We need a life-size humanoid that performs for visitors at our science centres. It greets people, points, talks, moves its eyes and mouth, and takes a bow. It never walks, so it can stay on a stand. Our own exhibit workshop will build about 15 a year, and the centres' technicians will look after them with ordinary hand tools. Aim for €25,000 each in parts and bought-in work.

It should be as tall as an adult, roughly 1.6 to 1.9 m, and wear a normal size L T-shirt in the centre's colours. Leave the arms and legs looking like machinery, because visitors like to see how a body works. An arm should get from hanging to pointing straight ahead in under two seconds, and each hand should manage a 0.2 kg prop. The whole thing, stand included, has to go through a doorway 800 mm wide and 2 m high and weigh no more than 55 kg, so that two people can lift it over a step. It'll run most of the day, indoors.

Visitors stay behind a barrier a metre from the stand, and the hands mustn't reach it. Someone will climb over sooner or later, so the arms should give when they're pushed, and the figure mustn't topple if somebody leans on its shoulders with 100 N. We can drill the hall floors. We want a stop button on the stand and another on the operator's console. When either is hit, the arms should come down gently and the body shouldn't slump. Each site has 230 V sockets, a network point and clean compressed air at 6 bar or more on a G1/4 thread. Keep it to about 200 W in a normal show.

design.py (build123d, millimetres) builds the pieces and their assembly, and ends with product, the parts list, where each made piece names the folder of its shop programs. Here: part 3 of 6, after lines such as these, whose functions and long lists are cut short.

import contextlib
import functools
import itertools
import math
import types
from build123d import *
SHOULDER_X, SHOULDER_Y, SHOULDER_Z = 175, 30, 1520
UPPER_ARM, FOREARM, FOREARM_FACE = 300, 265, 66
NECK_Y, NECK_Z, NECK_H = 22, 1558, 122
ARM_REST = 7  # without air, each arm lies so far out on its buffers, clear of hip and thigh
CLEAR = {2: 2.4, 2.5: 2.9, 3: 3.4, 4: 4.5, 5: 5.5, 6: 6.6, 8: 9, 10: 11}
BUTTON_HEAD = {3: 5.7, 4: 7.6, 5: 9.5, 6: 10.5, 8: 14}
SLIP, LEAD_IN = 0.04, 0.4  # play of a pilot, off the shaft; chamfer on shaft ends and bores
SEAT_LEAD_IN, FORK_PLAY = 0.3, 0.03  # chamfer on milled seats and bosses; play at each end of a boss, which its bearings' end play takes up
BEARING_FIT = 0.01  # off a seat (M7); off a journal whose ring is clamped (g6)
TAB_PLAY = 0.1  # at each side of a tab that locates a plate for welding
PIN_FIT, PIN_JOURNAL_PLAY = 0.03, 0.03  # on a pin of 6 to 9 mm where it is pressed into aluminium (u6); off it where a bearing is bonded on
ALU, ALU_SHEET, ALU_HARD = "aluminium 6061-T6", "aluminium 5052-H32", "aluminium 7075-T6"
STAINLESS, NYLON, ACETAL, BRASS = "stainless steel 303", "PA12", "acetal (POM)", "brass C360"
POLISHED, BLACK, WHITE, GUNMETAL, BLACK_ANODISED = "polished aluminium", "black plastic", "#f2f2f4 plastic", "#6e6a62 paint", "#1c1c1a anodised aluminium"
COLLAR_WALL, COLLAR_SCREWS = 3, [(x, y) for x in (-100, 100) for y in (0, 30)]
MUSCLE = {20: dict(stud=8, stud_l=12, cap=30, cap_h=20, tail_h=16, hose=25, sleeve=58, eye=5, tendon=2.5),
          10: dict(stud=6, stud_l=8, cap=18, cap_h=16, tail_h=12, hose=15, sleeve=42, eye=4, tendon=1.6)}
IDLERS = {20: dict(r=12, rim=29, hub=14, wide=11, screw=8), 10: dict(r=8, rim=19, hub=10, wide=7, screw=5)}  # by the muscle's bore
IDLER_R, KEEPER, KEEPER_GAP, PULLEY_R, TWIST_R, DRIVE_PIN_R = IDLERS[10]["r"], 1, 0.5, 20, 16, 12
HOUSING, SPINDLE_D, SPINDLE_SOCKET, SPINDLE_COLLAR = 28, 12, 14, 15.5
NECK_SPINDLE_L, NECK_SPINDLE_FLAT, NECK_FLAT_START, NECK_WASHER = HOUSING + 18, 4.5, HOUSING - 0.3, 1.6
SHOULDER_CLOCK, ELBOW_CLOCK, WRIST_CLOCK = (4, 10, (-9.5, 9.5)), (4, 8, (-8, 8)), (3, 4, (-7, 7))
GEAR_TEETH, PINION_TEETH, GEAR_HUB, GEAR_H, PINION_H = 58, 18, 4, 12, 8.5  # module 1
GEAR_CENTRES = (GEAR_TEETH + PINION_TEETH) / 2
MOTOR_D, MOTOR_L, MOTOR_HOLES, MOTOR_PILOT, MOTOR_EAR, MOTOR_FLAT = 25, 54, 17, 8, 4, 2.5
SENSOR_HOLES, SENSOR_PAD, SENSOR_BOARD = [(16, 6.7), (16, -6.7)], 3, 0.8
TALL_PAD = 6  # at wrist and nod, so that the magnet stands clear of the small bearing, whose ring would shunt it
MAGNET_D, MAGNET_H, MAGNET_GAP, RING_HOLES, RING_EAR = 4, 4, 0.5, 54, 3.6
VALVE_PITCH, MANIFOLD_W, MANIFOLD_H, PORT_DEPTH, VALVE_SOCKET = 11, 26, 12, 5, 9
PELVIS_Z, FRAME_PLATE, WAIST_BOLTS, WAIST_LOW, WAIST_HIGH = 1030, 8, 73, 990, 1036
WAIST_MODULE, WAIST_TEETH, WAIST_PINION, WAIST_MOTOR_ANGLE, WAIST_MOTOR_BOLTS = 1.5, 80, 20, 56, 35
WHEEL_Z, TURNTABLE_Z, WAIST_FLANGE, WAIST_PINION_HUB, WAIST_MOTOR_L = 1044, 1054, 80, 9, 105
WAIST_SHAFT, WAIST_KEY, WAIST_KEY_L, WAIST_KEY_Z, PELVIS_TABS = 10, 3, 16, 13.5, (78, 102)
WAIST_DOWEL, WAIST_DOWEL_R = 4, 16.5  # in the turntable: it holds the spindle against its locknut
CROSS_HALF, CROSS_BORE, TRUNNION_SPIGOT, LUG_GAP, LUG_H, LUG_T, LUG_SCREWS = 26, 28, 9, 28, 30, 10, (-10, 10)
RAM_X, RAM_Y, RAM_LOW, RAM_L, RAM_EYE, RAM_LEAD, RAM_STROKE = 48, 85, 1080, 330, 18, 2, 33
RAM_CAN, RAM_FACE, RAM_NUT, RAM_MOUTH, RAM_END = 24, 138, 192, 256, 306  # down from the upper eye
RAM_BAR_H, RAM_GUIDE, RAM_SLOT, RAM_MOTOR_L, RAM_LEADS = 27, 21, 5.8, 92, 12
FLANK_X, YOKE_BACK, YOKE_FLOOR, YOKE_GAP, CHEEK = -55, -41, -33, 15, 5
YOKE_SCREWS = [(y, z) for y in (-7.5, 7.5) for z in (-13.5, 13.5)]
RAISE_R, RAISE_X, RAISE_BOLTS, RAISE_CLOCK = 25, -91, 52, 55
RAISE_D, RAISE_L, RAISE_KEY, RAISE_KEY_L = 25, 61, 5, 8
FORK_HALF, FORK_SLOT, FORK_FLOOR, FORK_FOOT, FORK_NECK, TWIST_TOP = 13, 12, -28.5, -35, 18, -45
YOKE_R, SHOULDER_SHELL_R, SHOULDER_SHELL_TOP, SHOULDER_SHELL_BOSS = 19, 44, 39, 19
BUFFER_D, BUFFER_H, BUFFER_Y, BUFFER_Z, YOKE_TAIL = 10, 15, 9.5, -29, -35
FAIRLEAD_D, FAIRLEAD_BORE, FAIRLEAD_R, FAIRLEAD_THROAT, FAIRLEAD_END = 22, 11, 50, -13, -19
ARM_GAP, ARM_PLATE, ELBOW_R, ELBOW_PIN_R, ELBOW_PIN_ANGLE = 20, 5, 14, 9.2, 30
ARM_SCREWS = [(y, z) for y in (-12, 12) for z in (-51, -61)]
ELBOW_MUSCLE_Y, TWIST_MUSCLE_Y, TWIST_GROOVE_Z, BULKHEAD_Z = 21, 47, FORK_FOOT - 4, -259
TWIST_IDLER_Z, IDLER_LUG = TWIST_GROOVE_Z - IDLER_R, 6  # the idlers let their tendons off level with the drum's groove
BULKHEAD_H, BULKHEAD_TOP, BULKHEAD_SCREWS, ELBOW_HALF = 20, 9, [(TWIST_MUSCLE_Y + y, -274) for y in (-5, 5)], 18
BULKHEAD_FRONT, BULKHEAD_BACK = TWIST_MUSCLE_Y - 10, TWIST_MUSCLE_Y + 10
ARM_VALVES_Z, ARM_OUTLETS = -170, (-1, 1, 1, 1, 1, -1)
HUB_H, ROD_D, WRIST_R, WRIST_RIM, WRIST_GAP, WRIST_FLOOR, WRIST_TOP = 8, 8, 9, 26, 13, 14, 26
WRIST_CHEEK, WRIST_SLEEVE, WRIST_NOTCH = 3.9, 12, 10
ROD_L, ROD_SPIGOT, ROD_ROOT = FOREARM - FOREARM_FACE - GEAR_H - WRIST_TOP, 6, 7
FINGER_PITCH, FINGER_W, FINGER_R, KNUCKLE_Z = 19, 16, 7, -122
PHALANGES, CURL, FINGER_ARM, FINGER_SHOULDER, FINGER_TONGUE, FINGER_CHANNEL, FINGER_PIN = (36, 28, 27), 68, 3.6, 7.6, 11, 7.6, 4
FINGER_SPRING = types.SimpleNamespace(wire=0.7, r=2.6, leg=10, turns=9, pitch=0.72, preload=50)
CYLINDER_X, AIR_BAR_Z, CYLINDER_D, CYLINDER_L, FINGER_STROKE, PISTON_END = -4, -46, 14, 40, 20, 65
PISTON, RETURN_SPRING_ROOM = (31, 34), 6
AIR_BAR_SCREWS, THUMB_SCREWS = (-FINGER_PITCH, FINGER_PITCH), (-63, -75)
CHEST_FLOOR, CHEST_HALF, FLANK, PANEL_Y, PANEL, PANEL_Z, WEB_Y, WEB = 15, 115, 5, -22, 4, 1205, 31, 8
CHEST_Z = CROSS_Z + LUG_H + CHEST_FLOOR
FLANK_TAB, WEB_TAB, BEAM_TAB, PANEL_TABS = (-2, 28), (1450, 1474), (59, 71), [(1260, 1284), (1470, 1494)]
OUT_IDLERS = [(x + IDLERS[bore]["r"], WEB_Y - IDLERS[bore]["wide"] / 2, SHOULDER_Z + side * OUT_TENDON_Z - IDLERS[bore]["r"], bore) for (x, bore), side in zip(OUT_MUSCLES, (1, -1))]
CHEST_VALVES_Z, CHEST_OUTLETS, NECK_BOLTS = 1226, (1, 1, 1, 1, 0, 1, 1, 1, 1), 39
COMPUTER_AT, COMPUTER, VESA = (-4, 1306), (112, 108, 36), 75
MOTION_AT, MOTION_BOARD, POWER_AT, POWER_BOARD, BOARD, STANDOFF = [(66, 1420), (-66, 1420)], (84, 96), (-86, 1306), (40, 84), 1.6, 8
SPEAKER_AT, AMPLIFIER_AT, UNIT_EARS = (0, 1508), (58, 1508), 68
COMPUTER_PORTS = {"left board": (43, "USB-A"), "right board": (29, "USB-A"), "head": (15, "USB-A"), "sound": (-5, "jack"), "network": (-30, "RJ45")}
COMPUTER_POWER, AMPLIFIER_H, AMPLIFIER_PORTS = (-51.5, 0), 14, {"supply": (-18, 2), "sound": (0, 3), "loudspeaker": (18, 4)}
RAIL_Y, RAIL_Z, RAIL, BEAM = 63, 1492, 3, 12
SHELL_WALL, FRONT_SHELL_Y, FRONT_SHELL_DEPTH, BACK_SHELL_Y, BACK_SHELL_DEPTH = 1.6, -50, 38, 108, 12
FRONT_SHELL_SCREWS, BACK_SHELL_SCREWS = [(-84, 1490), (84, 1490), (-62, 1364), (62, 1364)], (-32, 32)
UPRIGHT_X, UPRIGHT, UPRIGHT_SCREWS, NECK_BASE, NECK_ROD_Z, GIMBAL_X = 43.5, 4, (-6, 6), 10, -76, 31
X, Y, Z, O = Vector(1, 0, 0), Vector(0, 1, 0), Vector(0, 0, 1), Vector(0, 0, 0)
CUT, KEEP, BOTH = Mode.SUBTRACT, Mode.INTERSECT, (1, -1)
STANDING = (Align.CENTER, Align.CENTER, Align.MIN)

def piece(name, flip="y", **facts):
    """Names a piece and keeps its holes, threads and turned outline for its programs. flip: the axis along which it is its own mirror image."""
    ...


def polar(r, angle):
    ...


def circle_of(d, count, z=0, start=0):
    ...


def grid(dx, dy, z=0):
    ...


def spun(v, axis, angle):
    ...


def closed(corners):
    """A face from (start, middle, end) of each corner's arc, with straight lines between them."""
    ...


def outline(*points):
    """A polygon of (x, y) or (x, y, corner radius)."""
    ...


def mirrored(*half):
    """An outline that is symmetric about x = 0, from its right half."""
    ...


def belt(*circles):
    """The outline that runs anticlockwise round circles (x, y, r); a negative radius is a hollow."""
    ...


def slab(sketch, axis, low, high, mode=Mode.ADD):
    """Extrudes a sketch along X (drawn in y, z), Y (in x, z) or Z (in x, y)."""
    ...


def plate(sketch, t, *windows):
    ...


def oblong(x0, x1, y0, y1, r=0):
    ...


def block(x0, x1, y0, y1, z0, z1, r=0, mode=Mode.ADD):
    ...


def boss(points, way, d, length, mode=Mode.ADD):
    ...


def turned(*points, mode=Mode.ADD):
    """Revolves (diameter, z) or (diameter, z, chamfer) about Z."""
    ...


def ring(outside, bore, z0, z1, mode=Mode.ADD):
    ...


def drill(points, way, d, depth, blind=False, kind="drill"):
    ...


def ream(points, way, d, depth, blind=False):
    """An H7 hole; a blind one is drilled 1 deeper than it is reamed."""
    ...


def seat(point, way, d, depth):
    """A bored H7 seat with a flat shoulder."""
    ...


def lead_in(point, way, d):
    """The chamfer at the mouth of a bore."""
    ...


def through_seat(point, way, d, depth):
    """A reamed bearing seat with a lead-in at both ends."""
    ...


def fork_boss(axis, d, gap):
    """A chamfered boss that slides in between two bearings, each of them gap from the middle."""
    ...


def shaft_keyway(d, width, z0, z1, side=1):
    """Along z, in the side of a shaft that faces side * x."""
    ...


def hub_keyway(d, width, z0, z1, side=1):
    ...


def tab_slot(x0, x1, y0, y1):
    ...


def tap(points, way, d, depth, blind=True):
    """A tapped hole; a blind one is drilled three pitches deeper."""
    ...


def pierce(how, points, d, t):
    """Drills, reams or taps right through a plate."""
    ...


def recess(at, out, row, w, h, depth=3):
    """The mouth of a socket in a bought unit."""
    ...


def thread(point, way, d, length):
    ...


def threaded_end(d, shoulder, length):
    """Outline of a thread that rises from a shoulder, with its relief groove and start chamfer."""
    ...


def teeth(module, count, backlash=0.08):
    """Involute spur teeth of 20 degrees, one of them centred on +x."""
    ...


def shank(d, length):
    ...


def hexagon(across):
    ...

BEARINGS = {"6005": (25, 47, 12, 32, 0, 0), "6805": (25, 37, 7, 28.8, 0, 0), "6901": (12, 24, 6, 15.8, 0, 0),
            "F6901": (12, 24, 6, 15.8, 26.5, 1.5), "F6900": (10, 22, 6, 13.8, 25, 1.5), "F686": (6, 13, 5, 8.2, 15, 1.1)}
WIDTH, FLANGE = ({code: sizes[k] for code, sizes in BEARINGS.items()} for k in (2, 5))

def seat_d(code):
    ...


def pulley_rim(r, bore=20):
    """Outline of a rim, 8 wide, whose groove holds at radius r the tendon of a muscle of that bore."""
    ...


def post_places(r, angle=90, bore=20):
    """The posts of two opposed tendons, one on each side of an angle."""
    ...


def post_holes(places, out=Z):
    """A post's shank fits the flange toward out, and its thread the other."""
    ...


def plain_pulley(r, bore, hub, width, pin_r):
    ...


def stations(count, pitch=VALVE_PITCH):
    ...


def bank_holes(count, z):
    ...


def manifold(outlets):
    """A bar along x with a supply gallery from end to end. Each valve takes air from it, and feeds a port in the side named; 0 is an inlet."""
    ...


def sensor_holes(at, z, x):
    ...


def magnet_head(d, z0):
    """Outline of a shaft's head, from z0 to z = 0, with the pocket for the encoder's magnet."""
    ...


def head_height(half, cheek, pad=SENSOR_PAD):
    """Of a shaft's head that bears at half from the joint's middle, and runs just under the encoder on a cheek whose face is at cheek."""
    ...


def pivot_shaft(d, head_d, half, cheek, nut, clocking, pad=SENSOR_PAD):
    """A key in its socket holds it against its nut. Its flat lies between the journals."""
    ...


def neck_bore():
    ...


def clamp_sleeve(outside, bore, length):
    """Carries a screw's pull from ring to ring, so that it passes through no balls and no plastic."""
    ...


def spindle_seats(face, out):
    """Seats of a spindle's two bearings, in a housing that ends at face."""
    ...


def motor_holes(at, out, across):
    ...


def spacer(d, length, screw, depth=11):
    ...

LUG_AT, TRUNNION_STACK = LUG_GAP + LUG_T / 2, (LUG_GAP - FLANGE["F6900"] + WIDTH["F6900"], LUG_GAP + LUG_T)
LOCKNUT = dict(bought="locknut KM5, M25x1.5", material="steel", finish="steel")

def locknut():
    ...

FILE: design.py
@piece("Waist pinion", material="steel C45", finish="blackened steel")
def make_waist_pinion():
    with BuildPart() as part:
        tip = WAIST_MODULE * (WAIST_PINION + 2)
        turned((WAIST_SHAFT + 0.02, 0, LEAD_IN), (22, 0), (22, WAIST_PINION_HUB), (tip, WAIST_PINION_HUB), (tip, 19), (WAIST_SHAFT + 0.02, 19, LEAD_IN))
        slab(teeth(WAIST_MODULE, WAIST_PINION), Z, 0, 19, KEEP)
        hub_keyway(WAIST_SHAFT, WAIST_KEY, 0, 19)
        tap([(11, 0, WAIST_PINION_HUB / 2)], -X, 5, 7, blind=False)
    return part.part


WAIST_MOTOR = dict(bought="DC servo gear motor 42 mm, 24 V 60 W, planetary gearbox 156:1, 7.5 N m", material="steel")


@piece("Waist motor", finish="black paint", grams=640, **WAIST_MOTOR)
def make_waist_motor():
    with BuildPart() as part:
        turned((0, -WAIST_MOTOR_L), (32, -WAIST_MOTOR_L, 1), (32, -48), (42, -48, 1), (42, 0, 0.5), (22, 0), (22, 3, 0.3), (10.06, 3), (10.06, -15), (0, -15))
        tap(circle_of(WAIST_MOTOR_BOLTS, 4, 0, 45), -Z, 4, 9)
    return part.part


@piece("Waist motor shaft", finish="steel", grams=28, **WAIST_MOTOR)
def make_waist_motor_shaft():
    with BuildPart() as part:
        turned((0, -14.9), (WAIST_SHAFT, -14.9), (WAIST_SHAFT, 31, 0.5), (0, 31))
        shaft_keyway(WAIST_SHAFT, WAIST_KEY, WAIST_KEY_Z, 32)
    return part.part


def ram_bar_screws(z):
    return [(s * 13, RAM_Y, z) for s in BOTH]


@piece("Turntable", material=ALU, finish="aluminium")
def make_turntable():
    with BuildPart() as part:
        plate(belt((0, 0, 50), (30, RAM_Y + 2, 10), (-30, RAM_Y + 2, 10)), FRAME_PLATE, belt((-14, 60, 8), (14, 60, 8)))
        through_seat((0, 0, FRAME_PLATE / 2), -Z, 25, FRAME_PLATE)
        pierce(tap, circle_of(WAIST_FLANGE, 6), 6, FRAME_PLATE)
        pierce(ream, [(0, WAIST_DOWEL_R)], WAIST_DOWEL - 0.02, FRAME_PLATE)
        pierce(drill, [(s * LUG_AT, y) for s in BOTH for y in LUG_SCREWS], CLEAR[5], FRAME_PLATE)
        pierce(tap, ram_bar_screws(0), 6, FRAME_PLATE)
    return part.part


@piece("Waist lug", material=ALU, finish="aluminium")
def make_waist_lug():
    with BuildPart() as part:
        plate(belt((0, 0, 16), (-15, 1 - LUG_H, 1), (15, 1 - LUG_H, 1), (16, -7, 3.5), (16, 7, 3.5)), LUG_T)
        through_seat((0, 0, LUG_T / 2), -Z, seat_d("F6900"), LUG_T)
        tap([(x, -LUG_H, 0) for x in LUG_SCREWS], Y, 5, 13)
        tap(sensor_holes((0, 0, LUG_T / 2), Z, X), -Z, 2, 5)
    return part.part


@piece("Waist cross", material=ALU_HARD, finish="aluminium")
def make_waist_cross():
    with BuildPart() as part:
        block(-CROSS_HALF, CROSS_HALF, -CROSS_HALF, CROSS_HALF, -9, 9, 16)
        seat((0, 0, 9), -Z, CROSS_BORE, 18)
        for side in BOTH:
            lead_in((0, 0, side * 9), -side * Z, CROSS_BORE)
        for way in (X, -X, Y, -Y):
            ream([way * CROSS_HALF], -way, TRUNNION_SPIGOT, CROSS_HALF - CROSS_BORE / 2 + 1)
    return part.part


@piece("Trunnion", material=STAINLESS, finish="stainless steel")
def make_trunnion():
    """A plain pin, pressed into the cross up to its shoulder. Its bearing's middle lies 3.5 out, so the rams' peak bends it by 30 MPa."""
    journal, end = TRUNNION_STACK[0] - CROSS_HALF, TRUNNION_STACK[0] - CROSS_BORE / 2 - 0.5
    with BuildPart() as part:
        turned(*magnet_head(13.5, -head_height(*TRUNNION_STACK)), (9.97, 0), (9.97, journal, 0.1), (TRUNNION_SPIGOT + PIN_FIT, journal), (TRUNNION_SPIGOT + PIN_FIT, end, LEAD_IN), (0, end))
    return part.part


@piece("Ram bar", material=ALU, finish="aluminium")
def make_ram_bar():
    half = RAM_X - 8
    with BuildPart() as part:
        block(-half, half, -10, 10, 0, RAM_BAR_H, 2)
        for side in BOTH:
            tap([(side * half, 0, RAM_EYE)], -side * X, 8, 16)
        drill([(x, 0, 0) for x, _, _ in ram_bar_screws(0)], Z, CLEAR[6], RAM_BAR_H)
    return part.part


ROD_END = dict(bought="rod end M8 male, bore 8, wide ball", material="steel", finish="zinc steel")


@piece("Rod end", **ROD_END)
def make_rod_end():
    with BuildPart() as part:
        boss([(-4.5, 0, 0)], X, 23, 9)
        turned((0, -36), (8, -36, 0.7), (8, -10), (0, -10))
        thread((0, 0, -14), -Z, 8, 22)
        Sphere(8.04, rotation=(0, 90, 0), mode=CUT)
    return part.part


@piece("Rod end ball", **ROD_END)
def make_rod_end_ball():
    with BuildPart() as part:
        Sphere(8)
        boss([(0, 0, -8)], Z, 10.6, 16)
        boss([(0, 0, -8)], Z, 8.1, 16, CUT)
    return part.part


def ram_plug_holes(z, depth):
    for way in (X, -X):
        tap([way * 18 + Z * z], -way, 4, depth, blind=depth < 8)


@piece("Ram cap", material=ALU, finish="aluminium")
def make_ram_cap():
    with BuildPart() as part:
        turned((0, 0), (35.8, 0, LEAD_IN), (35.8, 12, LEAD_IN), (0, 12))
        tap([(0, 0, 12)], -Z, 8, 12, blind=False)
        drill([(0, RAM_LEADS, 12)], -Z, 7, 12)  # for the motor's leads
        ram_plug_holes(6, 7.5)
    return part.part


@piece("Lead grommet", bought="rubber sleeve grommet for a 7 mm hole", material="rubber", finish="black rubber")
def make_lead_grommet():
    with BuildPart() as part:
        turned((5.4, -12), (7.04, -12), (7.04, 0), (8.6, 0), (8.6, 1, 0.3), (5.4, 1, 0.5))
    return part.part


@piece("Ram can", material=ALU, finish="aluminium")
def make_ram_can():
    length = RAM_FACE + 12 - RAM_CAN
    with BuildPart() as part:
        ring(40, 36, 0, length)
        for way in (X, -X):
            drill([way * 20 + Z * z for z in (6, length - 6)], -way, 4.2, 3)
    return part.part


@piece("Ram barrel", material=ALU, finish="aluminium")
def make_ram_barrel():
    length, pin = RAM_MOUTH - RAM_FACE, RAM_NUT + RAM_GUIDE - RAM_FACE
    with BuildPart() as part:
        turned((18.1, 0, LEAD_IN), (35.8, 0, LEAD_IN), (35.8, 12, LEAD_IN), (22, 12), (22, length, LEAD_IN), (18.1, length, LEAD_IN))
        drill(circle_of(28.4, 4, 0, 45), Z, CLEAR[3], 12)
        ram_plug_holes(6, 9.5)
        slab(belt((0, pin - RAM_STROKE, RAM_SLOT / 2), (0, pin + RAM_STROKE, RAM_SLOT / 2)), Y, 0, 12, CUT)  # the guide screw's slot ends the stroke
    return part.part


@piece("Push tube", material=STAINLESS, finish="stainless steel")
def make_push_tube():
    length = RAM_END - RAM_NUT
    with BuildPart() as part:
        turned((0, 0), (18, 0, 0.3), (18, length, LEAD_IN), (0, length))
        drill([O], Z, 11, 92, blind=True)
        tap([O], Z, 14, 14)
        tap([(0, 0, length)], -Z, 8, 22, blind=False)
        tap([(0, 9, RAM_GUIDE)], -Y, 3, 3.7, blind=False)
    return part.part


RAM_DRIVE = dict(bought="DC servo spindle drive 33 mm, 24 V 60 W, planetary gearbox 4.8:1, thrust bearing, self-locking lead screw Tr10x2 with nut")


@piece("Ram motor", material="steel", finish="black paint", grams=380, **RAM_DRIVE)
def make_ram_motor():
    with BuildPart() as part:
        turned((0, -RAM_MOTOR_L), (30, -RAM_MOTOR_L, 1), (30, -34), (33.6, -34), (33.6, 0), (18, 0), (18, 2, 0.3), (10.06, 2), (10.06, -15), (0, -15))
        tap(circle_of(28.4, 4, 0, 45), -Z, 3, 5)
    return part.part


@piece("Ram screw", material="steel", finish="steel", grams=70, **RAM_DRIVE)
def make_ram_screw():
    with BuildPart() as part:
        turned((0, -14.9), (10, -14.9), (10, 106, 1), (0, 106))
    return part.part


@piece("Ram nut", material="bronze", finish="bronze", grams=10, **RAM_DRIVE)
def make_ram_nut():
    with BuildPart() as part:
        turned((10.08, -4), (17, -4, LEAD_IN), (17, 0), (14, 0), (14, 12, 0.6), (10.08, 12))
        thread(O, Z, 14, 12)
    return part.part


# ---------------------------------------------------------------- Shoulder
@piece("Shoulder housing", material=ALU, finish="aluminium")
def make_shoulder_housing():
    bore = seat_d("6805")
    with BuildPart() as part:
        turned((bore, -5, LEAD_IN), (42.8, -5, LEAD_IN), (42.8, 0), (60, 0, LEAD_IN), (60, 7, LEAD_IN), (44, 7), (44, 26, LEAD_IN), (bore, 26, LEAD_IN), (bore, 19), (33, 19), (33, 2), (bore, 2))
        tap(circle_of(RAISE_BOLTS, 4, 0, 45), Z, 4, 7, blind=False)
    return part.part


RAISE_KEY_Z, SHOULDER_STACK = YOKE_BACK - RAISE_X - RAISE_KEY_L / 2, (YOKE_GAP + WIDTH["F6901"], YOKE_GAP + CHEEK)


@piece("Raise shaft", material=STAINLESS, finish="stainless steel")
def make_raise_shaft():
    """Slides through its bearings. Its locknut clamps encoder ring, inner rings, spacer and pulley against the flange."""
    shoulder = RAISE_L - 9.5
    with BuildPart() as part:
        turned((19, 0, LEAD_IN), (40, 0, LEAD_IN), (40, 6, LEAD_IN), (RAISE_D - BEARING_FIT, 6), (RAISE_D - BEARING_FIT, shoulder), *threaded_end(RAISE_D, shoulder, RAISE_L - shoulder), (16.5, RAISE_L, 1), (16.5, 7), (19, 5.5))
        tap([(y, z, 0) for y, z in YOKE_SCREWS], Z, 4, 6, blind=False)
        for side in BOTH:
            shaft_keyway(RAISE_D, RAISE_KEY, RAISE_KEY_Z, RAISE_L + 1, side)
    return part.part


@piece("Raise spacer", material=STAINLESS, finish="stainless steel")
def make_raise_spacer():
    return clamp_sleeve(28.6, RAISE_D + 0.1, 17)


@piece("Raise locknut", **LOCKNUT)
def make_raise_locknut():
    return locknut()


@piece("Raise pulley", flip="x", material=ALU, finish="aluminium")
def make_raise_pulley():
    with BuildPart() as part:
        turned((RAISE_D + SLIP, -5, 0.3), (28.6, -5), (28.6, -4), *pulley_rim(RAISE_R), (RAISE_D + SLIP, 4, 0.3))
        for side in BOTH:
            post_holes(post_places(RAISE_R, 90 - side * RAISE_CLOCK))  # a pair for each arm
            hub_keyway(RAISE_D, RAISE_KEY, -5, 4, side)
    return part.part


def trumpet_wall():
    """Radius and z of the fairlead's bore at its inlet, throat and mouth, which lie on one arc."""
    return [Vector(FAIRLEAD_BORE / 2 + FAIRLEAD_R - math.sqrt(FAIRLEAD_R ** 2 - (z - FAIRLEAD_THROAT) ** 2), z) for z in (FAIRLEAD_END, FAIRLEAD_THROAT, YOKE_FLOOR - YOKE_BACK)]


@piece("Fairlead", material="phosphor bronze", finish="bronze")
def make_fairlead():
    """Centres the yoke on its shaft. Its bore is a polished trumpet, on which the two tendons turn their 21 degrees at any angle of raise.
    Its radius is 20 tendon diameters, so 600 N press on it with 5 MPa; they leave it before its mouth."""
    mouth, tail = YOKE_FLOOR - YOKE_BACK, 16
    trumpet = closed([(Vector(0, FAIRLEAD_END),) * 3, trumpet_wall(), (Vector(0, mouth),) * 3])
    with BuildPart() as part:
        turned((0, FAIRLEAD_END), (tail, FAIRLEAD_END, LEAD_IN), (tail, -5), (19 - SLIP, -5, LEAD_IN), (19 - SLIP, 0), (FAIRLEAD_D + 0.04, 0), (FAIRLEAD_D + 0.04, mouth, 0.3), (0, mouth))
        revolve(Plane.XZ * trumpet, Axis.Z, mode=CUT)
    return part.part


@piece("Shoulder yoke", material=ALU, finish="aluminium")
def make_shoulder_yoke():
    outer, under_flange = YOKE_GAP + CHEEK, SHOULDER_STACK[0] - FLANGE["F6901"]
    with BuildPart() as part:
        slab(belt((0, 0, YOKE_R), (YOKE_BACK + 2, YOKE_R - 2, 2), (YOKE_BACK + 2, YOKE_TAIL + 2, 2), (YOKE_FLOOR + 2, YOKE_TAIL + 2, 2)), Y, -outer, outer)
        block(YOKE_FLOOR, 20, -YOKE_GAP, YOKE_GAP, YOKE_TAIL, 20, mode=CUT)
        ream([(0, -outer, 0)], Y, seat_d("F6901"), 2 * outer)
        for side in BOTH:
            seat((0, side * outer, 0), -side * Y, BEARINGS["F6901"][4] + 0.5, outer - under_flange)
            lead_in((0, side * under_flange, 0), -side * Y, seat_d("F6901"))
        ream([(YOKE_BACK, 0, 0)], X, FAIRLEAD_D, YOKE_FLOOR - YOKE_BACK)
        lead_in((YOKE_BACK, 0, 0), X, FAIRLEAD_D)
        drill([(YOKE_BACK, y, z) for y, z in YOKE_SCREWS], X, CLEAR[4], YOKE_FLOOR - YOKE_BACK)
        for side in BOTH:
            tap([(YOKE_BACK, side * BUFFER_Y, BUFFER_Z)], X, 4, YOKE_FLOOR - YOKE_BACK, blind=False)
            tap(sensor_holes((0, side * outer, 0), side * Y, -X), -side * Y, 2, CHEEK, blind=False)
    return part.part


@piece("Rest buffer", bought=f"rubber buffer {BUFFER_D}x{BUFFER_H} with a stud M4x10, 70 Shore A", material="rubber NR", finish="black rubber")
def make_rest_buffer():
    """The arm's weight presses a pair of them with 30 N."""
    with BuildPart() as part:
        turned(*shank(4, 10), (BUFFER_D, 0), (BUFFER_D, BUFFER_H, 0.5), (0, BUFFER_H))
        thread(O, -Z, 4, 10)
    return part.part


def shoulder_shell(side):
    """Keeps the sleeve out of the joint. side: 1 for the left arm, whose front is -y."""
    r, top, low = SHOULDER_SHELL_R, SHOULDER_SHELL_TOP, -76
    dome = outline((r, low), (r, top, 14), (18, top), (18, top - 2), (r - 2, top - 2, 12), (r - 2, low))
    screws = [(ARM_GAP + ARM_PLATE, y, z) for y, z in ARM_SCREWS[1::2]]
    with BuildPart() as part:
        revolve(Plane.XZ.rotated((0, 0, -26)) * dome, Axis.Z, 52)
        revolve(Plane.XZ.rotated((0, 0, -100 if side > 0 else 26)) * oblong(r - 2, r, low, -40), Axis.Z, 74)
        boss(screws, X, 9, SHOULDER_SHELL_BOSS)
        boss(screws, X, CLEAR[4], 30, CUT)
        boss([(x + SHOULDER_SHELL_BOSS, y, z) for x, y, z in screws], X, 8, 10, CUT)
    return part.part


@piece("Left shoulder shell", material=NYLON, finish=WHITE)
def make_left_shoulder_shell():
    return shoulder_shell(1)


@piece("Right shoulder shell", material=NYLON, finish=WHITE)
def make_right_shoulder_shell():
    return shoulder_shell(-1)


@piece("Shoulder fork", material=ALU_HARD, finish="aluminium")
def make_shoulder_fork():
    """The arm's spindle is bonded into the socket of its neck, which takes the bending (80 MPa at 30 N m); the screw holds the arm's weight."""
    along, across = polar(1, ARM_REST)
    heel = lambda z, r: ((YOKE_FLOOR + BUFFER_H + r + z * across) / along, z, r)  # it lies flat on the yoke's buffers
    with BuildPart() as part:
        slab(belt((0, 0, 16), heel(-18, 6), heel(FORK_FOOT + 1, 1), (15, FORK_FOOT + 1, 1)), Y, -FORK_HALF, FORK_HALF)
        fork_boss(Y, SPINDLE_COLLAR, YOKE_GAP)
        boss([(0, 0, FORK_FOOT)], -Z, FORK_NECK, FORK_FOOT - TWIST_TOP - 1)
        boss([(0, 0, TWIST_TOP)], Z, SPINDLE_COLLAR, 1)
        block(-25, 17, -FORK_SLOT / 2, FORK_SLOT / 2, FORK_FLOOR, 17, mode=CUT)
        through_seat((0, FORK_PLAY - YOKE_GAP, 0), Y, SPINDLE_D, 2 * (YOKE_GAP - FORK_PLAY))
        ream([(0, -FORK_HALF, -DRIVE_PIN_R)], Y, 3.98, 2 * FORK_HALF)
        tap([(0, y, 16) for y in SHOULDER_CLOCK[2]], -Z, SHOULDER_CLOCK[0], 11, blind=False)
        drill([(0, 0, TWIST_TOP)], Z, CLEAR[6], FORK_FLOOR - TWIST_TOP)
        seat((0, 0, TWIST_TOP), Z, SPINDLE_D + 0.02, SPINDLE_SOCKET)
        lead_in((0, 0, TWIST_TOP), Z, SPINDLE_D + 0.02)
        ream([(DRIVE_PIN_R, 0, FORK_FOOT)], Z, 3.98, FORK_FLOOR - FORK_FOOT)
    return part.part


@piece("Shoulder shaft", material=STAINLESS, finish="stainless steel")
def make_shoulder_shaft():
    return pivot_shaft(SPINDLE_D, 15.5, *SHOULDER_STACK, 10, SHOULDER_CLOCK)


# ---------------------------------------------------------------- Upper arm and elbow
ELBOW_GAP = ARM_GAP - FLANGE["F6900"]  # the flanges lie inside the plates
ELBOW_STACK = ELBOW_GAP + WIDTH["F6900"], ARM_GAP + ARM_PLATE

@piece("Twist housing", flip="x", material=ALU, finish="aluminium")
def make_twist_housing():
    low, front, idler = TWIST_TOP - HOUSING, -ELBOW_MUSCLE_Y - MUSCLE[20]["stud"], TWIST_MUSCLE_Y - IDLER_R
    with BuildPart() as part:
        slab(mirrored((ARM_GAP, front, 8), (ARM_GAP, 16), (TWIST_R - 3.5, 17, 5.2), (TWIST_R - 3.5, idler + IDLER_LUG, 1)), Z, low, TWIST_IDLER_Z + IDLER_LUG)
        block(-ARM_GAP, ARM_GAP, front, idler - IDLER_LUG, TWIST_TOP, 0, mode=CUT)
        spindle_seats((0, 0, TWIST_TOP), Z)
        for side in BOTH:
            tap([(0, side * ELBOW_MUSCLE_Y, low)], Z, 8, 14)
            tap(sensor_holes((0, 0, low), -Z, side * X), Z, 2, 5)
            tap([(side * ARM_GAP, y, z) for y, z in ARM_SCREWS], -side * X, 4, 7)
            tap([(side * (TWIST_R - 3.5), idler, TWIST_IDLER_Z)], -side * X, 5, TWIST_R - 3.5, blind=False)
    return part.part


@piece("Upper arm plate", flip="z", material=ALU, finish=POLISHED)
def make_upper_arm_plate():
    with BuildPart() as part:
        plate(belt((13, -49, 4), (-13, -49, 4), (-11, -96, 6), (-54, -125, -40), (-56, -262, -42), (0, -UPPER_ARM, 16), (26, -290, -10), (BULKHEAD_BACK - 4, -276, 4), (BULKHEAD_BACK - 2, -270.5, 2),
                   (34, -249.5, -20), (54, -125, -40), (11, -96, 6)),
              ARM_PLATE, oblong(-8, 8, -98, -70, 4), belt((0, -226, 5), (0, -262, 5)))
        through_seat((0, -UPPER_ARM, ARM_PLATE / 2), -Z, seat_d("F6900"), ARM_PLATE)
        pierce(drill, ARM_SCREWS + BULKHEAD_SCREWS, CLEAR[4], ARM_PLATE)
        pierce(tap, [(y, ARM_VALVES_Z + z) for z, y, _ in bank_holes(6, 0)], 3, ARM_PLATE)
        pierce(tap, [(y, z - UPPER_ARM) for z, y in SENSOR_HOLES], 2, ARM_PLATE)
    return part.part


@piece("Arm bulkhead", flip="x", material=ALU, finish="aluminium")
def make_arm_bulkhead():
    with BuildPart() as part:
        block(-27, 27, BULKHEAD_FRONT, BULKHEAD_BACK, BULKHEAD_Z - BULKHEAD_TOP, BULKHEAD_Z, 5)
        block(-ARM_GAP, ARM_GAP, BULKHEAD_FRONT, BULKHEAD_BACK, BULKHEAD_Z - BULKHEAD_H, BULKHEAD_Z - BULKHEAD_TOP)
        boss([(0, ELBOW_MUSCLE_Y, BULKHEAD_Z)], -Z, MUSCLE[20]["cap"] + 3, BULKHEAD_H, CUT)  # clears the tail of the triceps
        for side in BOTH:
            tap([(side * TWIST_R, TWIST_MUSCLE_Y, BULKHEAD_Z)], -Z, 6, 9.5)
            tap([(side * ARM_GAP, y, z) for y, z in BULKHEAD_SCREWS], -side * X, 4, 7)
    return part.part


@piece("Arm manifold", flip="x", material=ALU, finish="aluminium")
def make_arm_manifold():
    return manifold(ARM_OUTLETS)


@piece("Elbow fork", flip="x", material=ALU, finish="dark grey anodised aluminium")
def make_elbow_fork():
    face, floor = -FOREARM_FACE, HOUSING - FOREARM_FACE
    waist = (16, -24, 6), (5, -14, 5.2), (16, -1, 2)  # lets a driver at the tendons' posts
    with BuildPart() as part:
        slab(outline((-16, 16, 15.9), (-16, face, 2), (GEAR_CENTRES + 12, face), (GEAR_CENTRES + 12, face + MOTOR_EAR), (20, face + MOTOR_EAR, 5.2), (20, floor + 4, 10), *waist, (16, 16, 15.9)), X, -ELBOW_HALF, ELBOW_HALF)
        fork_boss(X, 13.5, ELBOW_GAP)
        block(-12.5, 12.5, -17, 21, floor, 17, mode=CUT)
        through_seat((ELBOW_GAP - FORK_PLAY, 0, 0), -X, 10, 2 * (ELBOW_GAP - FORK_PLAY))
        ream([X * ELBOW_HALF + spun(-Z, -X, ELBOW_PIN_ANGLE) * ELBOW_PIN_R], -X, 3.98, 2 * ELBOW_HALF)
        spindle_seats((0, 0, face), -Z)
        motor_holes((0, GEAR_CENTRES, face), -Z, X)
        tap(sensor_holes((0, 0, floor), Z, Y), -Z, 2, 5)
    return part.part


@piece("Elbow pulley", flip="z", material=ALU, finish="aluminium")
def make_elbow_pulley():
    with BuildPart() as part:
        plain_pulley(ELBOW_R, 10, 26, 24.9, ELBOW_PIN_R)  # the wide hub loads the dowel in shear only
        tap([(-13, 0, z) for z in ELBOW_CLOCK[2]], X, ELBOW_CLOCK[0], 9, blind=False)
    return part.part


@piece("Elbow shaft", material=STAINLESS, finish="stainless steel")
def make_elbow_shaft():
    return pivot_shaft(10, 13.5, *ELBOW_STACK, 8, ELBOW_CLOCK)


# ---------------------------------------------------------------- Forearm
WRIST_STACK = WRIST_GAP + WIDTH["F686"], WRIST_GAP + WRIST_CHEEK
WRIST_POSTS = post_places(WRIST_R, -90, 10)


@piece("Forearm hub", material=ALU, finish="aluminium")
def make_forearm_hub():
    """Its neck passes through the gear. The spindle's D slides into it, and a screw clamps them, so that forearm and gear come off."""
    bore, floor = 2 * NECK_SPINDLE_FLAT, SPINDLE_SOCKET - GEAR_H
    with BuildPart() as part:
        turned((bore, -GEAR_H, 0.8), (SPINDLE_COLLAR, -GEAR_H), (SPINDLE_COLLAR, 0), (36, 0, LEAD_IN), (36, HUB_H, LEAD_IN), (CLEAR[6], HUB_H), (CLEAR[6], floor), (bore, floor))
        slab(Rot(0, 0, 90) * neck_bore(), Z, -GEAR_H, floor, CUT)
        boss([(*polar(4.7, angle), -GEAR_H) for angle in (133, 227)], Z, 3, SPINDLE_SOCKET, CUT)  # a 3 mm cutter clears the D's corners
        ream(circle_of(2 * DRIVE_PIN_R, 2, HUB_H), -Z, ROD_ROOT, HUB_H)
        tap(circle_of(2 * DRIVE_PIN_R, 2, HUB_H, 90), -Z, 6, HUB_H, blind=False)
    return part.part


@piece("Forearm rod", material=STAINLESS, finish="stainless steel")
def make_forearm_rod():
    """The wrist muscles press it onto a shoulder at each end."""
    with BuildPart() as part:
        turned((0, 0), (ROD_ROOT + PIN_FIT, 0, LEAD_IN), (ROD_ROOT + PIN_FIT, HUB_H), (ROD_D, HUB_H), (ROD_D, ROD_L, 0.3), (ROD_SPIGOT + PIN_FIT, ROD_L), (ROD_SPIGOT + PIN_FIT, ROD_L + 7, LEAD_IN), (0, ROD_L + 7))
        tap([O], Z, 4, 11)
    return part.part


@piece("Wrist fork", flip="x", material=ALU, finish=POLISHED)
def make_wrist_fork():
    outer = WRIST_GAP + WRIST_CHEEK
    with BuildPart() as part:
        slab(belt((0, 0, 10), (8.5, WRIST_TOP - 1, 1), (-8.5, WRIST_TOP - 1, 1)), Y, -outer, outer)
        block(-11, 11, -WRIST_GAP, WRIST_GAP, -11, WRIST_FLOOR, mode=CUT)
        boss(circle_of(2 * DRIVE_PIN_R, 2, WRIST_FLOOR), Z, WRIST_NOTCH, WRIST_TOP, CUT)  # for the tendons
        through_seat((0, outer, 0), -Y, seat_d("F686"), 2 * outer)
        ream([(0, side * DRIVE_PIN_R, WRIST_TOP) for side in BOTH], -Z, ROD_SPIGOT, 7.5, blind=True)
        tap(sensor_holes((0, -outer, 0), -Y, Z), Y, 2, 5)
    return part.part


@piece("Wrist shaft", material=STAINLESS, finish="stainless steel")
def make_wrist_shaft():
    return pivot_shaft(6, 8, *WRIST_STACK, 5, WRIST_CLOCK, TALL_PAD)


@piece("Wrist sleeve", material=STAINLESS, finish="stainless steel")
def make_wrist_sleeve():
    """Bonded into the palm with epoxy. Its ends bear on the inner rings."""
    half, body = WRIST_GAP - FORK_PLAY, WRIST_GAP - 1
    with BuildPart() as part:
        turned((6, -half, 0.2), (8, -half), (8, -body), (WRIST_SLEEVE, -body, LEAD_IN), (WRIST_SLEEVE, body, LEAD_IN), (8, body), (8, half), (6, half, 0.2))
        tap([(WRIST_SLEEVE / 2, 0, z) for z in WRIST_CLOCK[2]], -X, WRIST_CLOCK[0], 3.5, blind=False)
    return part.part


# ---------------------------------------------------------------- Hand
def finger_channel(y, z0, z1):
    """The tendon runs along its palm side, and the return spring's leg bears on its back."""
    block(-FINGER_ARM - 0.4, FINGER_SPRING.r + FINGER_SPRING.wire / 2, y - FINGER_CHANNEL / 2, y + FINGER_CHANNEL / 2, z0, z1, mode=CUT)


def finger_socket(y, z):
    half = FINGER_TONGUE / 2 + 0.3
    block(-12, 12, y - half, y + half, z - 9, z + FINGER_SHOULDER, mode=CUT)


def knuckle_outline(z):
    """Round, with a heel at the back on which the next segment's shoulder stops when it is straight."""
    return (0, z, FINGER_R), (FINGER_R - 2, z - FINGER_SHOULDER + 2, 2)


def palm(side):
    """side: 1 for the left hand. The thumb's screws go into the edge toward -y on it."""
    fingers, half = stations(4, FINGER_PITCH), WRIST_GAP - 0.5
    with BuildPart() as part:
        slab(mirrored((half, -4), (half, -15, 4), (40, -33, 12), (40, KNUCKLE_Z - 9)), X, -10, 9)
        slab(belt(*knuckle_outline(KNUCKLE_Z), (2, -50, 7.5), (2, -24, 7.5), (3, -8, 4), (-3, -8, 4), (0, -36, 10), (0, -80, 10)), Y, -41, 41, KEEP)
        boss([(0, -half, 0)], Y, WRIST_RIM, 2 * half)
        boss([(0, -1.5, 0)], Y, WRIST_RIM + 6, 3, CUT)
        boss([(0, -1.5, 0)], Y, 2 * WRIST_R - 2, 3)
        boss([(x, -half, z) for x, z in WRIST_POSTS], Y, 2.92, 2 * half, CUT)  # for the tendons' posts, which push out clear of the fork
        block(-11, 2, -41, 41, AIR_BAR_Z - 0.3, AIR_BAR_Z + 20.3, mode=CUT)
        block(-11, CYLINDER_X + CYLINDER_D / 2 + 0.4, -36, 36, KNUCKLE_Z + 10, AIR_BAR_Z, mode=CUT)
        for y in fingers:
            finger_socket(y, KNUCKLE_Z)
            finger_channel(y, KNUCKLE_Z, KNUCKLE_Z + 11)
        for y in stations(3, FINGER_PITCH):
            slab(belt((y, -58, 3), (y, -102, 3)), X, 0, 10, CUT)
        boss([(0, y, AIR_BAR_Z + 6) for y in AIR_BAR_SCREWS], X, CLEAR[3], 8, CUT)
        boss([(FINGER_R, y, AIR_BAR_Z + 6) for y in AIR_BAR_SCREWS], X, 6.4, 3, CUT)
        boss([(-3, -side * 41, z) for z in THUMB_SCREWS], side * Y, 4, 6, CUT)
        ream([(0, half, 0)], -Y, WRIST_SLEEVE + 0.1, 2 * half)
        boss([(0, y, 0) for y in WRIST_CLOCK[2]], -X, CLEAR[WRIST_CLOCK[0]], WRIST_RIM, CUT)
        boss([(0, 40, KNUCKLE_Z)], -Y, FINGER_PIN - 0.08, 80, CUT)
    return part.part


@piece("Left palm", material=NYLON, finish=GUNMETAL)
def make_left_palm():
    return palm(1)


@piece("Right palm", material=NYLON, finish=GUNMETAL)
def make_right_palm():
    return palm(-1)


def thumb(side):
    """Unpowered; it stands off the palm in two segments."""
    joints = [Vector(x, -side * y, z) for x, y, z in ((-14, 51, -46), (-35, 58, -74), (-59, 65, -110))]
    with BuildPart() as part:
        slab(belt((-3, -76, 6), (-6, -46, 9)), Y, *sorted((-side * 40, -side * 47)))
        for a, b, radii in zip(joints, joints[1:], ((8, 10.5), (10.5, 6.6))):
            with Locations(Plane(a, z_dir=b - a)):
                Cone(*radii, (b - a).length, align=STANDING)
        for centre, r in zip(joints, (10, 11.3, 7.1)):
            with Locations(Plane(centre, z_dir=joints[2] - joints[0])):
                Sphere(r)
        boss([(-3, -side * 39, z) for z in THUMB_SCREWS], -side * Y, CLEAR[3], 7, CUT)
        boss([(-3, -side * 44, z) for z in THUMB_SCREWS], -side * Y, 7, 20, CUT)
    return part.part


@piece("Left thumb", material=NYLON, finish=GUNMETAL)
def make_left_thumb():
    return thumb(1)


@piece("Right thumb", material=NYLON, finish=GUNMETAL)
def make_right_thumb():
    return thumb(-1)


@piece("Brass insert", bought="INSERT M3x4")
def make_brass_insert():
    with BuildPart() as part:
        ring(4, 3, -4, 0)
    return part.part


def phalanx(length, tip=False):
    with BuildPart() as part:
        slab(belt((0, 0, FINGER_R), *([(0.5, 5.5 - length, 5.5)] if tip else knuckle_outline(-length))), Y, -FINGER_W / 2, FINGER_W / 2)
        fillet([e for e in part.edges() if abs(e.center().Y) > 7], 1.5)
        for side in BOTH:
            block(-9, 9, *sorted((side * FINGER_TONGUE / 2, side * 9)), -FINGER_SHOULDER, 9, mode=CUT)
        block(-8, 2, -FINGER_CHANNEL / 2, FINGER_CHANNEL / 2, -FINGER_SHOULDER, 8, mode=CUT)
        block(0, 8, -FINGER_CHANNEL / 2, FINGER_CHANNEL / 2, -2.5, 8, mode=CUT)
        finger_channel(0, 0, -14 if tip else -length)
        boss([(0, -9, 0)], Y, FINGER_PIN + 0.25, 18, CUT)
        if tip:
            boss([(-8, 0, -14)], X, 5, 8, CUT)  # pocket for the tendon's knot
        else:
            finger_socket(0, -length)
            boss([(0, FINGER_W / 2, -length)], -Y, FINGER_PIN - 0.08, FINGER_W, CUT)
    return part.part


@piece("Finger base", material=NYLON, finish=GUNMETAL)
def make_finger_base():
    return phalanx(PHALANGES[0])


@piece("Finger middle", material=NYLON, finish=GUNMETAL)
def make_finger_middle():
    return phalanx(PHALANGES[1])


@piece("Finger tip", material=NYLON, finish=GUNMETAL)
def make_finger_tip():
    return phalanx(PHALANGES[2], tip=True)


@piece("Finger spring", material="spring steel", finish="steel")
def make_finger_spring():
    s = FINGER_SPRING
    half = s.turns * s.pitch / 2
    with BuildPart() as part:
        ring(2 * s.r + s.wire + 0.02, 2 * s.r - s.wire, -half - s.wire / 2 - 0.02, half + s.wire / 2 + 0.02)
        for side in BOTH:
            boss([(s.r, 0, side * half)], side * Y, s.wire, s.leg)
    return part.part


CYLINDER = dict(bought="miniature air cylinder, bore 10, stroke 20, single-acting pull type with a return spring of 6 to 10 N, M5 rear port led to the rod side, vented cap end")


@piece("Finger cylinder", material="aluminium", finish="aluminium", grams=14, **CYLINDER)
def make_finger_cylinder():
    """Air passes from the stud along the wall to the rod side, and draws the rod in with 36 N. The cylinder's own spring, in the room behind the piston, pushes it out again."""
    passage, cap = Vector(CYLINDER_D / 2 - 1, 0, 2), PISTON[0] - FINGER_STROKE - RETURN_SPRING_ROOM
    with BuildPart() as part:
        turned((2, -4), (5, -4, 0.4), (5, 0), (CYLINDER_D, 0, 0.6), (CYLINDER_D, CYLINDER_L, 1), (4.06, CYLINDER_L), (4.06, 36), (8, 36), (8, PISTON[1]), (10, PISTON[1]), (10, cap), (0, cap), (0, 4), (2, 4))
        thread(O, -Z, 5, 4)
        boss([passage], Z, 1.2, 34, CUT)
        boss([(0, 0, 3), (0, 0, 35)], X, 1.4, passage.X, CUT)
        boss([(0, 0, cap)], -X, 1.4, CYLINDER_D, CUT)  # vent
    return part.part


@piece("Finger piston", material="stainless steel", finish="stainless steel", grams=4, **CYLINDER)
def make_finger_piston():
    with BuildPart() as part:
        turned((0, PISTON[0]), (9.94, PISTON[0]), (9.94, PISTON[1]), (4, PISTON[1]), (4, PISTON_END, 0.4), (0, PISTON_END))
        boss([(-2, 0, PISTON_END - 2.5)], X, 1.6, 4, CUT)  # eye for the finger's cord, which breaks at 700 N and is knotted to length in the finger's tip
    return part.part


@piece("Finger manifold", material=ALU, finish="aluminium")
def make_finger_manifold():
    """Lies along y. The cylinders screw into its lower edge, and the valves sit on its face toward -x."""
    with BuildPart() as part:
        block(-6, 6, -35, 35, 0, 20)
        for side in BOTH:
            drill([(0, side * 35, 15)], -side * Y, 4.2, 36)
            tap([(0, side * 35, 15)], -side * Y, 5, PORT_DEPTH)
        for y in stations(4, FINGER_PITCH):
            drill([(-6, y, 15), (-6, y, 6.3)], X, 2, 6, blind=True)
            tap([(0, y, 0)], Z, 5, PORT_DEPTH)
        drill([(-6, y, 6) for y in AIR_BAR_SCREWS], X, CLEAR[3], 12)
    return part.part


@piece("Finger valve bank", bought="bank of 4 miniature 3/2 valves with seals, 6 bar, 24 V 2 W, RS-485", material="PBT", finish="dark grey plastic", grams=24)
def make_finger_valve_bank():
    with BuildPart() as part:
        block(-7, 0, -33, 33, 2, 19)
        for y in stations(4, FINGER_PITCH):
            block(-8, -7, y - 4, y + 4, 3, 18)
        tap([(0, y, 6) for y in AIR_BAR_SCREWS], -X, 3, 4)
        for side in BOTH:
            recess((-3.5, side * FINGER_PITCH, 19), Z, Y, 6.4, 4.4)  # JST GH
    return part.part


# ---------------------------------------------------------------- Chest
FRAME = dict(material=ALU, finish="aluminium")
BEAM_Z, CHEST_TOP = RAM_LOW + RAM_L + RAM_EYE, NECK_Z - MOTOR_EAR


def around(at, points):
    return [(at[0] + p[0], at[1] + p[1]) for p in points]


def board_holes(size):
    return grid(size[0] - 8, size[1] - 8)


def chest_muscles():
    """Where one side's muscles stand, from front to back: x, y and bore."""
    lowerer, raiser = [(SHOULDER_X + RAISE_X, SHOULDER_Y - s * RAISE_R, 20) for s in BOTH]
    return [lowerer, *[(x - IDLERS[bore]["r"], y, bore) for x, y, _, bore in OUT_IDLERS], raiser]


def end_tabs(t, *spans):
    """Tabs at both ends of a cross plate, which stand in slots of the flanks."""
    for side, span in itertools.product(BOTH, spans):
        plate(oblong(*sorted((side * CHEST_HALF, side * (CHEST_HALF + FLANK - 0.5))), *span), t)


def end_notches():
    """Notches at both ends of floor and top, for the tabs of the flanks."""
    return [oblong(*sorted((side * CHEST_HALF, side * (CHEST_HALF + 20))), FLANK_TAB[0] - TAB_PLAY, FLANK_TAB[1] + TAB_PLAY) for side in BOTH]


@piece("Chest floor", **FRAME)
def make_chest_floor():
    """The muscles of both arms bend it by 35 MPa at their rated torques, and by 73 MPa at their peaks."""
    with BuildPart() as part:
        plate(mirrored((40, -46, 20), (CHEST_HALF + 11, -34, 6), (CHEST_HALF + 11, 60, 6), (98, 70, 10), (76, 70, 8), (62, 54, 10)), CHEST_FLOOR, belt((0, 0, 18), (0, -5, 18)), *end_notches())
        pierce(drill, [(x, s * LUG_AT) for s in BOTH for x in LUG_SCREWS], CLEAR[5], CHEST_FLOOR)
        for x, y, bore in chest_muscles():
            pierce(tap, [(x, y), (-x, y)], MUSCLE[bore]["stud"], CHEST_FLOOR)
    return part.part


@piece("Chest flank", flip="z", **FRAME)
def make_chest_flank():
    axis = (SHOULDER_Y, SHOULDER_Z)
    with BuildPart() as part:
        plate(outline((-28, CHEST_Z), (54, CHEST_Z), (54, 1340, 60), (78, 1400, 20), (78, 1446, 8), (RAIL_Y, 1470, 20), (RAIL_Y, CHEST_TOP), (-28, CHEST_TOP)), FLANK,
              oblong(-6, 34, 1165, 1260, 16), oblong(-6, 34, 1280, 1375, 16), tab_slot(WEB_Y, WEB_Y + WEB, *WEB_TAB), tab_slot(*BEAM_TAB, BEAM_Z, BEAM_Z + BEAM),
              *[tab_slot(PANEL_Y, PANEL_Y + PANEL, *span) for span in PANEL_TABS])
        for span in ((CHEST_Z - CHEST_FLOOR, CHEST_Z), (CHEST_TOP, NECK_Z)):
            plate(oblong(*FLANK_TAB, *span), FLANK)
        pierce(drill, [axis], 43, FLANK)
        pierce(drill, around(axis, circle_of(RAISE_BOLTS, 4, 0, 45)), CLEAR[4], FLANK)
        pierce(tap, around(axis, circle_of(RING_HOLES, 2, 0, 90)), 3, FLANK)
        tap([(RAIL_Y, RAIL_Z, 0)], -X, 3, 7)
    return part.part


@piece("Loom rail", **FRAME)
def make_loom_rail():
    with BuildPart() as part:
        plate(oblong(-CHEST_HALF - 8, CHEST_HALF + 8, -6.5, 6.5, 3), RAIL)
        pierce(drill, [(s * (CHEST_HALF + FLANK / 2), 0) for s in BOTH], CLEAR[3], RAIL)
    return part.part


@piece("Chest top", **FRAME)
def make_chest_top():
    with BuildPart() as part:
        x, y, _ = chest_muscles()[-1]
        way_in = [(x + 17, 60, 2), (x + 17, y - 17, 16), (x - 17, y - 17, 16), (x - 17, 60, 2)]  # for the rear muscle
        plate(mirrored((CHEST_HALF + FLANK, -28, 3), (CHEST_HALF + FLANK, 60, 3), *way_in, (21, 60, 6), (14, 75, 8)), MOTOR_EAR, *end_notches())
        pierce(tap, COLLAR_SCREWS, 3, MOTOR_EAR)
        pierce(drill, [(0, NECK_Y)], 30.2, MOTOR_EAR)
        pierce(drill, around((0, NECK_Y), circle_of(NECK_BOLTS, 4, 0, 45)), CLEAR[3], MOTOR_EAR)
        motor_holes((0, NECK_Y + GEAR_CENTRES, MOTOR_EAR / 2), Z, X)
    return part.part


def unit_ears():
    return [(0, s * UNIT_EARS / 2) for s in BOTH]


@piece("Chest panel", **FRAME)
def make_chest_panel():
    with BuildPart() as part:
        plate(oblong(-CHEST_HALF, CHEST_HALF, PANEL_Z, CHEST_TOP), PANEL, oblong(-21, 21, 1374, 1462, 10), *[oblong(s * 88 - 19, s * 88 + 19, 1232, 1258, 10) for s in BOTH])
        end_tabs(PANEL, *PANEL_TABS)
        for x, _, z, bore in OUT_IDLERS:
            pierce(drill, [(x, z), (-x, z)], BUTTON_HEAD[IDLERS[bore]["screw"]] + 1.5, PANEL)  # for the idlers' screws
        pierce(drill, around(COMPUTER_AT, grid(VESA, VESA)), CLEAR[4], PANEL)  # VESA 75
        pierce(tap, [p for at in MOTION_AT for p in around(at, board_holes(MOTION_BOARD))] + around(POWER_AT, board_holes(POWER_BOARD)), 3, PANEL)
        pierce(tap, around((0, CHEST_VALVES_Z), bank_holes(9, 0)) + around(SPEAKER_AT, unit_ears()) + around(AMPLIFIER_AT, unit_ears()), 3, PANEL)
        pierce(tap, FRONT_SHELL_SCREWS, 4, PANEL)
    return part.part


@piece("Idler web", **FRAME)
def make_idler_web():
    with BuildPart() as part:
        plate(mirrored((30, 1462, 12), (52, 1440, 12), (CHEST_HALF, 1440), (CHEST_HALF, 1484), (70, 1484, 8), (70, 1517, 6), (44, 1526, 10), (24, 1526, 8), (24, 1502, 6)), WEB)
        end_tabs(WEB, WEB_TAB)
        for x, _, z, bore in OUT_IDLERS:
            pierce(tap, [(x, z), (-x, z)], IDLERS[bore]["screw"], WEB)
    return part.part


@piece("Ram beam", **FRAME)
def make_ram_beam():
    with BuildPart() as part:
        plate(mirrored((104, 72, 3), (107, 58), (CHEST_HALF, 58), (CHEST_HALF, 76), (70, 100, 40)), BEAM)
        end_tabs(BEAM, BEAM_TAB)
        pierce(tap, ram_bar_screws(0), 6, BEAM)
        tap([(x, 100, 0) for x in BACK_SHELL_SCREWS], -Y, 4, 9)
    return part.part


@piece("Neck housing", **FRAME)
def make_neck_housing():
    bore = seat_d("6901")
    with BuildPart() as part:
        turned((bore, 0, LEAD_IN), (46, 0, LEAD_IN), (46, HOUSING - MOTOR_EAR, LEAD_IN), (30, HOUSING - MOTOR_EAR), (30, HOUSING, LEAD_IN), (bore, HOUSING, LEAD_IN), (bore, HOUSING - 6), (20, HOUSING - 6), (20, 6), (bore, 6))
        tap(circle_of(NECK_BOLTS, 4, HOUSING - MOTOR_EAR, 45), -Z, 3, 7)
        tap(sensor_holes(O, -Z, -Y), Z, 2, 5)
    return part.part


@piece("Chest manifold", **FRAME)
def make_chest_manifold():
    return manifold(CHEST_OUTLETS)


def bare_board(size):
    with BuildPart() as part:
        block(-size[0] / 2, size[0] / 2, -size[1] / 2, size[1] / 2, 0, BOARD, 2)
        drill(board_holes(size), Z, 3.2, BOARD)
    return part.part


@piece("Motion board", material="FR4", finish="green plastic")
def make_motion_board():
    return bare_board(MOTION_BOARD)


@piece("Neck motion board", material="FR4", finish="blue plastic")
def make_neck_motion_board():
    return bare_board(MOTION_BOARD)  # all four of its bridges are limited for 10 W motors


@piece("Power board", material="FR4", finish="green plastic")
def make_power_board():
    return bare_board(POWER_BOARD)


@piece("Board standoff", bought="hexagon standoff M3x8, male and female", material="brass", finish="nickel")
def make_board_standoff():
    with BuildPart() as part:
        slab(hexagon(5), Z, 0, STANDOFF)
        turned(*shank(3, 4), (0, 0))
        thread(O, -Z, 3, 4)
        tap([(0, 0, STANDOFF)], -Z, 3, 5)
    return part.part


@piece("Computer", bought="fanless mini PC, 12-24 V 25 W, with solid-state drive, VESA 75", material="aluminium", finish="dark grey paint", grams=620)
def make_computer():
    w, h, t = COMPUTER
    with BuildPart() as part:
        block(-w / 2, w / 2, -h / 2, h / 2, 0, t, 5)
        for x in stations(11, 9):
            block(x - 2.5, x + 2.5, -h, h, t - 4, t, mode=CUT)
        tap(grid(VESA, VESA), Z, 4, 8)
        for y, by in COMPUTER_PORTS.values():
            recess((w / 2, y, t / 2), X, Z, *{"USB-A": (12.5, 5.1), "RJ45": (11.8, 9), "jack": (3.6, 3.6)}[by])
        recess((*COMPUTER_POWER, t), Z, Y, 7.5, 5.9, 5)  # JST XH
    return part.part


def eared_box(w, t):
    block(-w / 2, w / 2, 6 - UNIT_EARS / 2, UNIT_EARS / 2 - 6, 0, t, 4)
    block(-6, 6, -UNIT_EARS / 2 - 4, UNIT_EARS / 2 + 4, 0, 3, 2)
    drill([(*p, 0) for p in unit_ears()], Z, CLEAR[3], 3)


@piece("Loudspeaker", bought="boxed loudspeaker 50 mm, 8 ohm 20 W", material="ABS", finish=BLACK, grams=190)
def make_loudspeaker():
    with BuildPart() as part:
        eared_box(62, 46)
        turned((0, 42), (14, 40), (50, 46), (0, 46), mode=CUT)
    return part.part


@piece("Amplifier", bought="class D audio amplifier module, 24 V 20 W", material="aluminium", finish="black paint", grams=60)
def make_amplifier():
    with BuildPart() as part:
        eared_box(32, AMPLIFIER_H)
        for y, pins in AMPLIFIER_PORTS.values():
            recess((0, y, AMPLIFIER_H), Z, X, 2.5 * pins + 2.5, 5.9, 5)  # JST XH
    return part.part


@piece("Shell post", **FRAME)
def make_shell_post():
    length = FRONT_SHELL_DEPTH - SHELL_WALL + PANEL_Y - FRONT_SHELL_Y
    with BuildPart() as part:
        turned((0, -length), (8, -length, LEAD_IN), (8, 0, LEAD_IN), *threaded_end(4, 0, 6), (0, 6))
        tap([(0, 0, -length)], Z, 4, 10)
    return part.part


@piece("Shell spacer", **FRAME)
def make_shell_spacer():
    with BuildPart() as part:
        turned((4.5, 0), (8, 0, 0.3), (8, BACK_SHELL_Y + BACK_SHELL_DEPTH - SHELL_WALL - 100, 0.3), (4.5, BACK_SHELL_Y + BACK_SHELL_DEPTH - SHELL_WALL - 100))
    return part.part


def shell_form(front, wall=0):
    """The outside of a body shell, or with wall its inside. z is its depth, and y runs up the body."""
    half = [(104, 1246, 30), (116, 1400, 200), (108, 1546, 46)] if front else [(40, 1290, 24), (66, 1420, 120), (58, 1500, 30)]
    depth, edge, lean = (FRONT_SHELL_DEPTH, 18, 10) if front else (BACK_SHELL_DEPTH, 12, 35)
    with BuildPart() as part:
        extrude(Face(mirrored(*half).outer_wire().offset_2d(-0.5 - wall / math.cos(math.radians(lean)))), depth - wall, dir=Z, taper=lean)
        fillet(part.edges().group_by(Axis.Z)[-1], edge - wall)
    return part.part


def body_shell(front, screws, vents=()):
    outside, inside = shell_form(front), shell_form(front, SHELL_WALL)
    with BuildPart() as part:
        add(outside)
        add(inside, mode=CUT)
        drill([(*p, FRONT_SHELL_DEPTH if front else BACK_SHELL_DEPTH) for p in (*screws, *vents)], -Z, CLEAR[4], SHELL_WALL)
    return part.part


@piece("Chest shell", material="PET", finish=WHITE)
def make_chest_shell():
    return body_shell(True, FRONT_SHELL_SCREWS, around(SPEAKER_AT, [(0, 0), *circle_of(14, 6), *circle_of(28, 12)]))


@piece("Back shell", material="PET", finish=WHITE)
def make_back_shell():
    return body_shell(False, [(x, BEAM_Z + BEAM / 2) for x in BACK_SHELL_SCREWS])


# ---------------------------------------------------------------- Neck and head
NECK_FOOT = GEAR_H + NECK_BASE / 2 - NECK_H
NOD_PIN_END = UPRIGHT_X + UPRIGHT + TALL_PAD - MAGNET_GAP


@piece("Neck base", material=ALU, finish=POLISHED)
def make_neck_base():
    with BuildPart() as part:
        block(-UPRIGHT_X, UPRIGHT_X, -11, 11, 0, NECK_BASE)
        drill([O], Z, 2 * NECK_SPINDLE_FLAT, NECK_BASE)
        slab(neck_bore(), Z, 0, NECK_BASE, CUT)
        tap(circle_of(2 * DRIVE_PIN_R, 2), Z, 4, NECK_BASE, blind=False)
        for side in BOTH:
            tap([(side * UPRIGHT_X, y, NECK_BASE / 2) for y in UPRIGHT_SCREWS], -side * X, 4, 9)
    return part.part


@piece("Neck upright", material="stainless steel 304", finish="stainless steel")
def make_neck_upright():
    foot = GEAR_H + 0.5 - NECK_H
    with BuildPart() as part:
        plate(mirrored((11.5, foot, 2), (11.5, foot + 14, 10), (9, foot + 26, 20), (9, -34, 20), (12, -20, 20), (12, 18, 10)), UPRIGHT)
        through_seat((0, 0, UPRIGHT / 2), -Z, seat_d("F686"), UPRIGHT)
        pierce(drill, [(0, NECK_ROD_Z), *[(y, NECK_FOOT) for y in UPRIGHT_SCREWS]], CLEAR[4], UPRIGHT)
        pierce(tap, circle_of(2 * DRIVE_PIN_R, 2, 0, 90), 4, UPRIGHT)
        pierce(tap, [(y, -z) for z, y in SENSOR_HOLES], 2, UPRIGHT)
    return part.part


@piece("Neck rod", material=ALU, finish=BLACK_ANODISED)
def make_neck_rod():
    return spacer(8, 2 * UPRIGHT_X, 4, 9)
